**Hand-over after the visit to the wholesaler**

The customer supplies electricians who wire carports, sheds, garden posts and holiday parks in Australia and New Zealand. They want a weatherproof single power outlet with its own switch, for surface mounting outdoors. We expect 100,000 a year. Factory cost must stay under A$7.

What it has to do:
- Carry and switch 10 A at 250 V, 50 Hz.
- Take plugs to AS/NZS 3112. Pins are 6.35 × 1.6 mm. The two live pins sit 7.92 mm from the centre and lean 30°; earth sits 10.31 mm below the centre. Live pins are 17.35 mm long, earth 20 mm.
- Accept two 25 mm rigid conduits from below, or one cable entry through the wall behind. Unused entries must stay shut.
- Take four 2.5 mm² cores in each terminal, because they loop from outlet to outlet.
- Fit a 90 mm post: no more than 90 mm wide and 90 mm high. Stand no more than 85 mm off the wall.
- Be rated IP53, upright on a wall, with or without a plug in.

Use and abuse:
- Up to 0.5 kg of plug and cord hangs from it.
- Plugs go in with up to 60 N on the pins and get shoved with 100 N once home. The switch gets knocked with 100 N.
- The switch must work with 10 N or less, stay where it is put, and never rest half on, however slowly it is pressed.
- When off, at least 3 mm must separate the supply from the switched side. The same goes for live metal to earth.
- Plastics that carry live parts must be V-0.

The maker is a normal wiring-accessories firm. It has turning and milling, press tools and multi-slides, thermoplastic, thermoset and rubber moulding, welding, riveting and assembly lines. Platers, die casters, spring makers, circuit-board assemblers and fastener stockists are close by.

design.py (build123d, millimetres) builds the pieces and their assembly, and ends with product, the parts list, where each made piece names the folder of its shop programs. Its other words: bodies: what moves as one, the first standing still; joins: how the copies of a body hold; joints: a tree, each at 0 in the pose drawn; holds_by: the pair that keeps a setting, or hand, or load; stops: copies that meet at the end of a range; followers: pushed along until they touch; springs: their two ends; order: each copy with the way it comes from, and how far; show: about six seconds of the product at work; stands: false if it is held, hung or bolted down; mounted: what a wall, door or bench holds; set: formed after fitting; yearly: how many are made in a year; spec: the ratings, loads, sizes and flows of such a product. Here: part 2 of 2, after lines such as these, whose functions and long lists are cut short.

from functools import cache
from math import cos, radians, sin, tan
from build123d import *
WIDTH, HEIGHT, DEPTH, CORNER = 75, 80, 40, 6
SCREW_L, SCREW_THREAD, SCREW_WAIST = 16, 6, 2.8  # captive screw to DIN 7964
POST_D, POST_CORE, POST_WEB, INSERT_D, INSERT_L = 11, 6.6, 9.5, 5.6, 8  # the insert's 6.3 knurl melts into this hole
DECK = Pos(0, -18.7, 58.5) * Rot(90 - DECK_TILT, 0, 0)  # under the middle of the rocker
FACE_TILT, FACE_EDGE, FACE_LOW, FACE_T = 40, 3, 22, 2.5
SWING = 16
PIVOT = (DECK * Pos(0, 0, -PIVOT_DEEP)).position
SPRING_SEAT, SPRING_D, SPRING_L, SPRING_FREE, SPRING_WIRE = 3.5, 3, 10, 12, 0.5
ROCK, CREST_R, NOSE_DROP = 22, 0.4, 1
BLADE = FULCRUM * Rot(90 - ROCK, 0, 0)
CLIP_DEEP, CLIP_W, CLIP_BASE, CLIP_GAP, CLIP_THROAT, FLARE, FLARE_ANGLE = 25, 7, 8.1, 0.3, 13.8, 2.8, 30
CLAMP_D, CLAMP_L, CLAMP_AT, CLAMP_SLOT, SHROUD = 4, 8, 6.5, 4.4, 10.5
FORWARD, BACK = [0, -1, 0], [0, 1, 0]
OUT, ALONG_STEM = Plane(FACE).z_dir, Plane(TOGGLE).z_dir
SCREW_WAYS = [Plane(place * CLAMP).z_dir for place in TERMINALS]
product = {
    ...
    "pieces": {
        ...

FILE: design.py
        # the tips are copper faced with silver-nickel
        "Moving tip": {"bought": "silver-nickel contact rivet 3.5 x 1.1, shank 2 x 2, 10 A", "material": "copper", "finish": "silver", "set": True},
        "Fixed tip": {"bought": "silver-nickel contact rivet 3.5 x 1.1, shank 2 x 1.8, 10 A", "material": "copper", "finish": "silver", "set": True},
        "Link rivet": {"bought": "flat-head copper rivet 2.5 x 4", "material": "copper", "finish": "copper", "set": True},

        "Terminal rivet": {"bought": "countersunk copper rivet 2.5 x 6", "material": "copper", "finish": "copper", "set": True},
        "Cover screw": {"bought": "captive screw DIN 7964 M4 x 16, cross recess", "material": "stainless steel 304", "finish": "stainless steel",
                        "threads": [{"male": True, "d": 4, "pitch": 0.7, "from": [0, 0, SCREW_THREAD - SCREW_L], "to": [0, 0, -SCREW_L]}]},
        "Terminal screw": {"bought": "slotted set screw ISO 4766 M4 x 8", "material": "brass C360", "finish": "brass",
                           "threads": [{"male": True, "d": CLAMP_D, "pitch": 0.7, "from": [0, 0, 0], "to": [0, 0, -CLAMP_L]}]},
        "Body screw": {"bought": "TAPPING 2.9x13"},
        "Insert": {"bought": "heat-set insert M4 x 8, knurled 6.3, for a 5.6 hole", "material": "brass C360", "finish": "brass",
                   "threads": [{"male": False, "d": 4, "pitch": 0.7, "from": [0, 0, 0], "to": [0, 0, -INSERT_L]}]},
        "O-ring": {"bought": "ORING 8x1.5", "material": "silicone"},  # 40 Shore A; the grease on it, the plunger and the crests is left out
    },
    "bodies": {"frame": ["Back box-1"], "rocker": ["Rocker-1", "Toggle-1"], "plunger": ["Plunger-1"],
               "contact": ["Rocking contact-1", "Moving tip-1"]},
    "joins": [
        ["Socket face-1", "Cover-1", "weld"],  # ultrasonic, all round the ledge; the energy director is drawn melted flat
        ["Rocker-1", "Toggle-1", "snap"],
        *[[f"Conduit plug-{k}", "Back box-1", "press"] for k in (1, 2)],
        *[[f"Insert-{k}", "Back box-1", "press"] for k in (1, 2)],  # heat-set; the sunk knurl is left out
        *[[f"Screw cap-{k}", "Cover-1", "press"] for k in (1, 2)],
        ["Active link-1", "Switch body-1", "press"],
        *[[f"Terminal rivet-{k}", other, "stake"] for k, strip_name in enumerate(("Fixed contact-1", "Pin contact-2", "Pin contact-3"), 1)
          for other in (f"Terminal-{k}", strip_name)],
        ["Link rivet-1", "Pin contact-1", "stake"], ["Link rivet-1", "Active link-1", "stake"],
        ["Moving tip-1", "Rocking contact-1", "stake"], ["Fixed tip-1", "Fixed contact-1", "stake"],
    ],
    "joints": [
        {"name": "rocker", "type": "hinge", "on": "frame", "moves": "rocker", "at": PIVOT, "axis": [-1, 0, 0], "range": [0, SWING],
         "holds_by": ["Plunger-1", "Rocking contact-1"]},
        {"name": "plunger", "type": "slide", "on": "rocker", "moves": "plunger", "at": PIVOT - ALONG_STEM * 11, "axis": ALONG_STEM, "range": [0, 2.3]},
        # the plunger throws the contact from stop to stop, at no fixed ratio, so it stands as a joint of its own
        {"name": "contact", "type": "hinge", "on": "frame", "moves": "contact", "at": BLADE.position, "axis": [1, 0, 0], "range": [0, 2 * ROCK],
         "holds_by": ["Plunger-1", "Rocking contact-1"]},
    ],
    "stops": [
        {"joint": "rocker", "at": 0, "between": ["Rocker-1", "Cover-1"]},
        {"joint": "rocker", "at": SWING, "between": ["Rocker-1", "Cover-1"]},
        {"joint": "contact", "at": 0, "between": ["Moving tip-1", "Fixed tip-1"]},
        {"joint": "contact", "at": 2 * ROCK, "between": ["Rocking contact-1", "Active link-1"]},
    ],
    "followers": [{"joint": "plunger", "between": ["Plunger-1", "Rocking contact-1"], "toward": -1}],
    "springs": [{"copy": "Spring-1", "from": ["rocker", PIVOT + ALONG_STEM * SPRING_SEAT],
                 "to": ["plunger", PIVOT + ALONG_STEM * (SPRING_SEAT - SPRING_L)]}],

    "order": [
        *[{"group": name, "steps": [{"put": [strip_name]}, {"put": [f"Terminal-{k}"], "from": way, "travel": 10},
                                    {"put": [f"Terminal rivet-{k}"], "from": way, "travel": 20}, *more]}
          for name, k, strip_name, way, more in (("supply", 1, "Fixed contact-1", BACK, [{"put": ["Fixed tip-1"], "from": FORWARD, "travel": 5}]),
                                                 ("neutral", 2, "Pin contact-2", -OUT, []), ("earth", 3, "Pin contact-3", -OUT, []))],
        {"group": "blade", "steps": [{"put": ["Rocking contact-1"]}, {"put": ["Moving tip-1"], "from": BACK, "travel": 5}]},
        # the contact's wings slide in under the hooks, which the switch body then shuts: the switch can be turned over
        {"group": "active", "steps": [{"put": ["Active link-1"]}, {"put": ["Pin contact-1"], "from": OUT, "travel": 10},
                                      {"put": ["Link rivet-1"], "from": -OUT, "travel": 25},
                                      {"put": ["@blade"], "from": Plane(BLADE).y_dir, "travel": 12}]},
        {"group": "switch", "steps": [
            {"put": ["Switch body-1"]},
            {"put": ["@supply"], "from": FORWARD, "travel": 35},
            {"put": ["Terminal screw-1"], "from": SCREW_WAYS[0], "travel": 15},
            {"put": ["@active"], "from": FORWARD, "travel": 30}]},
        {"group": "socket", "steps": [
            {"put": ["Socket body-1"]},
            *[{"put": [name], "from": OUT, "travel": 40} for name in ("@neutral", "@earth")],
            *[{"put": [f"Terminal screw-{k + 1}"], "from": SCREW_WAYS[k], "travel": 15} for k in (1, 2)]]},
        # the cover lies face down, so spring and plunger stand in the toggle's bore
        {"group": "outlet", "steps": [
            {"put": ["Cover-1"]},
            {"put": ["Socket face-1"], "from": OUT, "travel": 35},
            {"put": ["O-ring-1"], "from": BACK, "travel": 25},
            {"put": ["Toggle-1"], "from": BACK, "travel": 30},
            {"put": ["Spring-1"], "from": -ALONG_STEM, "travel": 20},
            {"put": ["Plunger-1"], "from": -ALONG_STEM, "travel": 15},
            {"put": ["@switch"], "from": BACK, "travel": 30},
            {"put": ["Body screw-1", "Body screw-2"], "from": BACK, "travel": 40},
            {"put": ["@socket"], "path": [-OUT * (CLIP_DEEP + 1 - FACE_T), [0, 35, -20]]},
            {"put": ["Body screw-3", "Body screw-4"], "from": -OUT, "travel": 30},
            {"put": ["Rocker-1"], "from": Plane(DECK).z_dir, "travel": 30}]},
        {"put": ["Back box-1"]},
        {"put": ["Insert-1", "Insert-2"], "from": FORWARD, "travel": 12},
        {"put": ["Conduit plug-1", "Conduit plug-2"], "from": [0, 0, -1], "travel": 12},
        {"put": ["Gasket-1"], "from": FORWARD, "travel": 6},
        {"put": ["@outlet"], "from": FORWARD, "travel": 30},
        {"put": ["Cover screw-1", "Cover screw-2"], "from": FORWARD, "travel": 45},
        {"put": ["Screw cap-1", "Screw cap-2"], "from": FORWARD, "travel": 15},
    ],
    "show": [step for off in (1, 0, 1, 0) for step in (
        {"move": {"rocker": SWING / 2 + (2 if off else -2)}, "seconds": 1.2},
        {"move": {"rocker": off * SWING, "contact": off * 2 * ROCK}, "seconds": 0.3})],
    "stands": False,
    "mounted": ["Back box-1"],
    # watts is the load that passes through; the circuit's breaker protects the outlet, which has no fuse
    "spec": {"volts": 250, "watts": 2500, "ip": 53, "size": [WIDTH, 75, HEIGHT],
             "loads": [{"joint": "rocker", "newtons": 30}, {"on": "Socket face-1", "newtons": 100, "way": -OUT},
                       {"on": "Socket body-1", "newtons": 60, "way": -OUT}, {"on": "Rocker-1", "newtons": 100, "way": -Plane(DECK).z_dir}]},
}
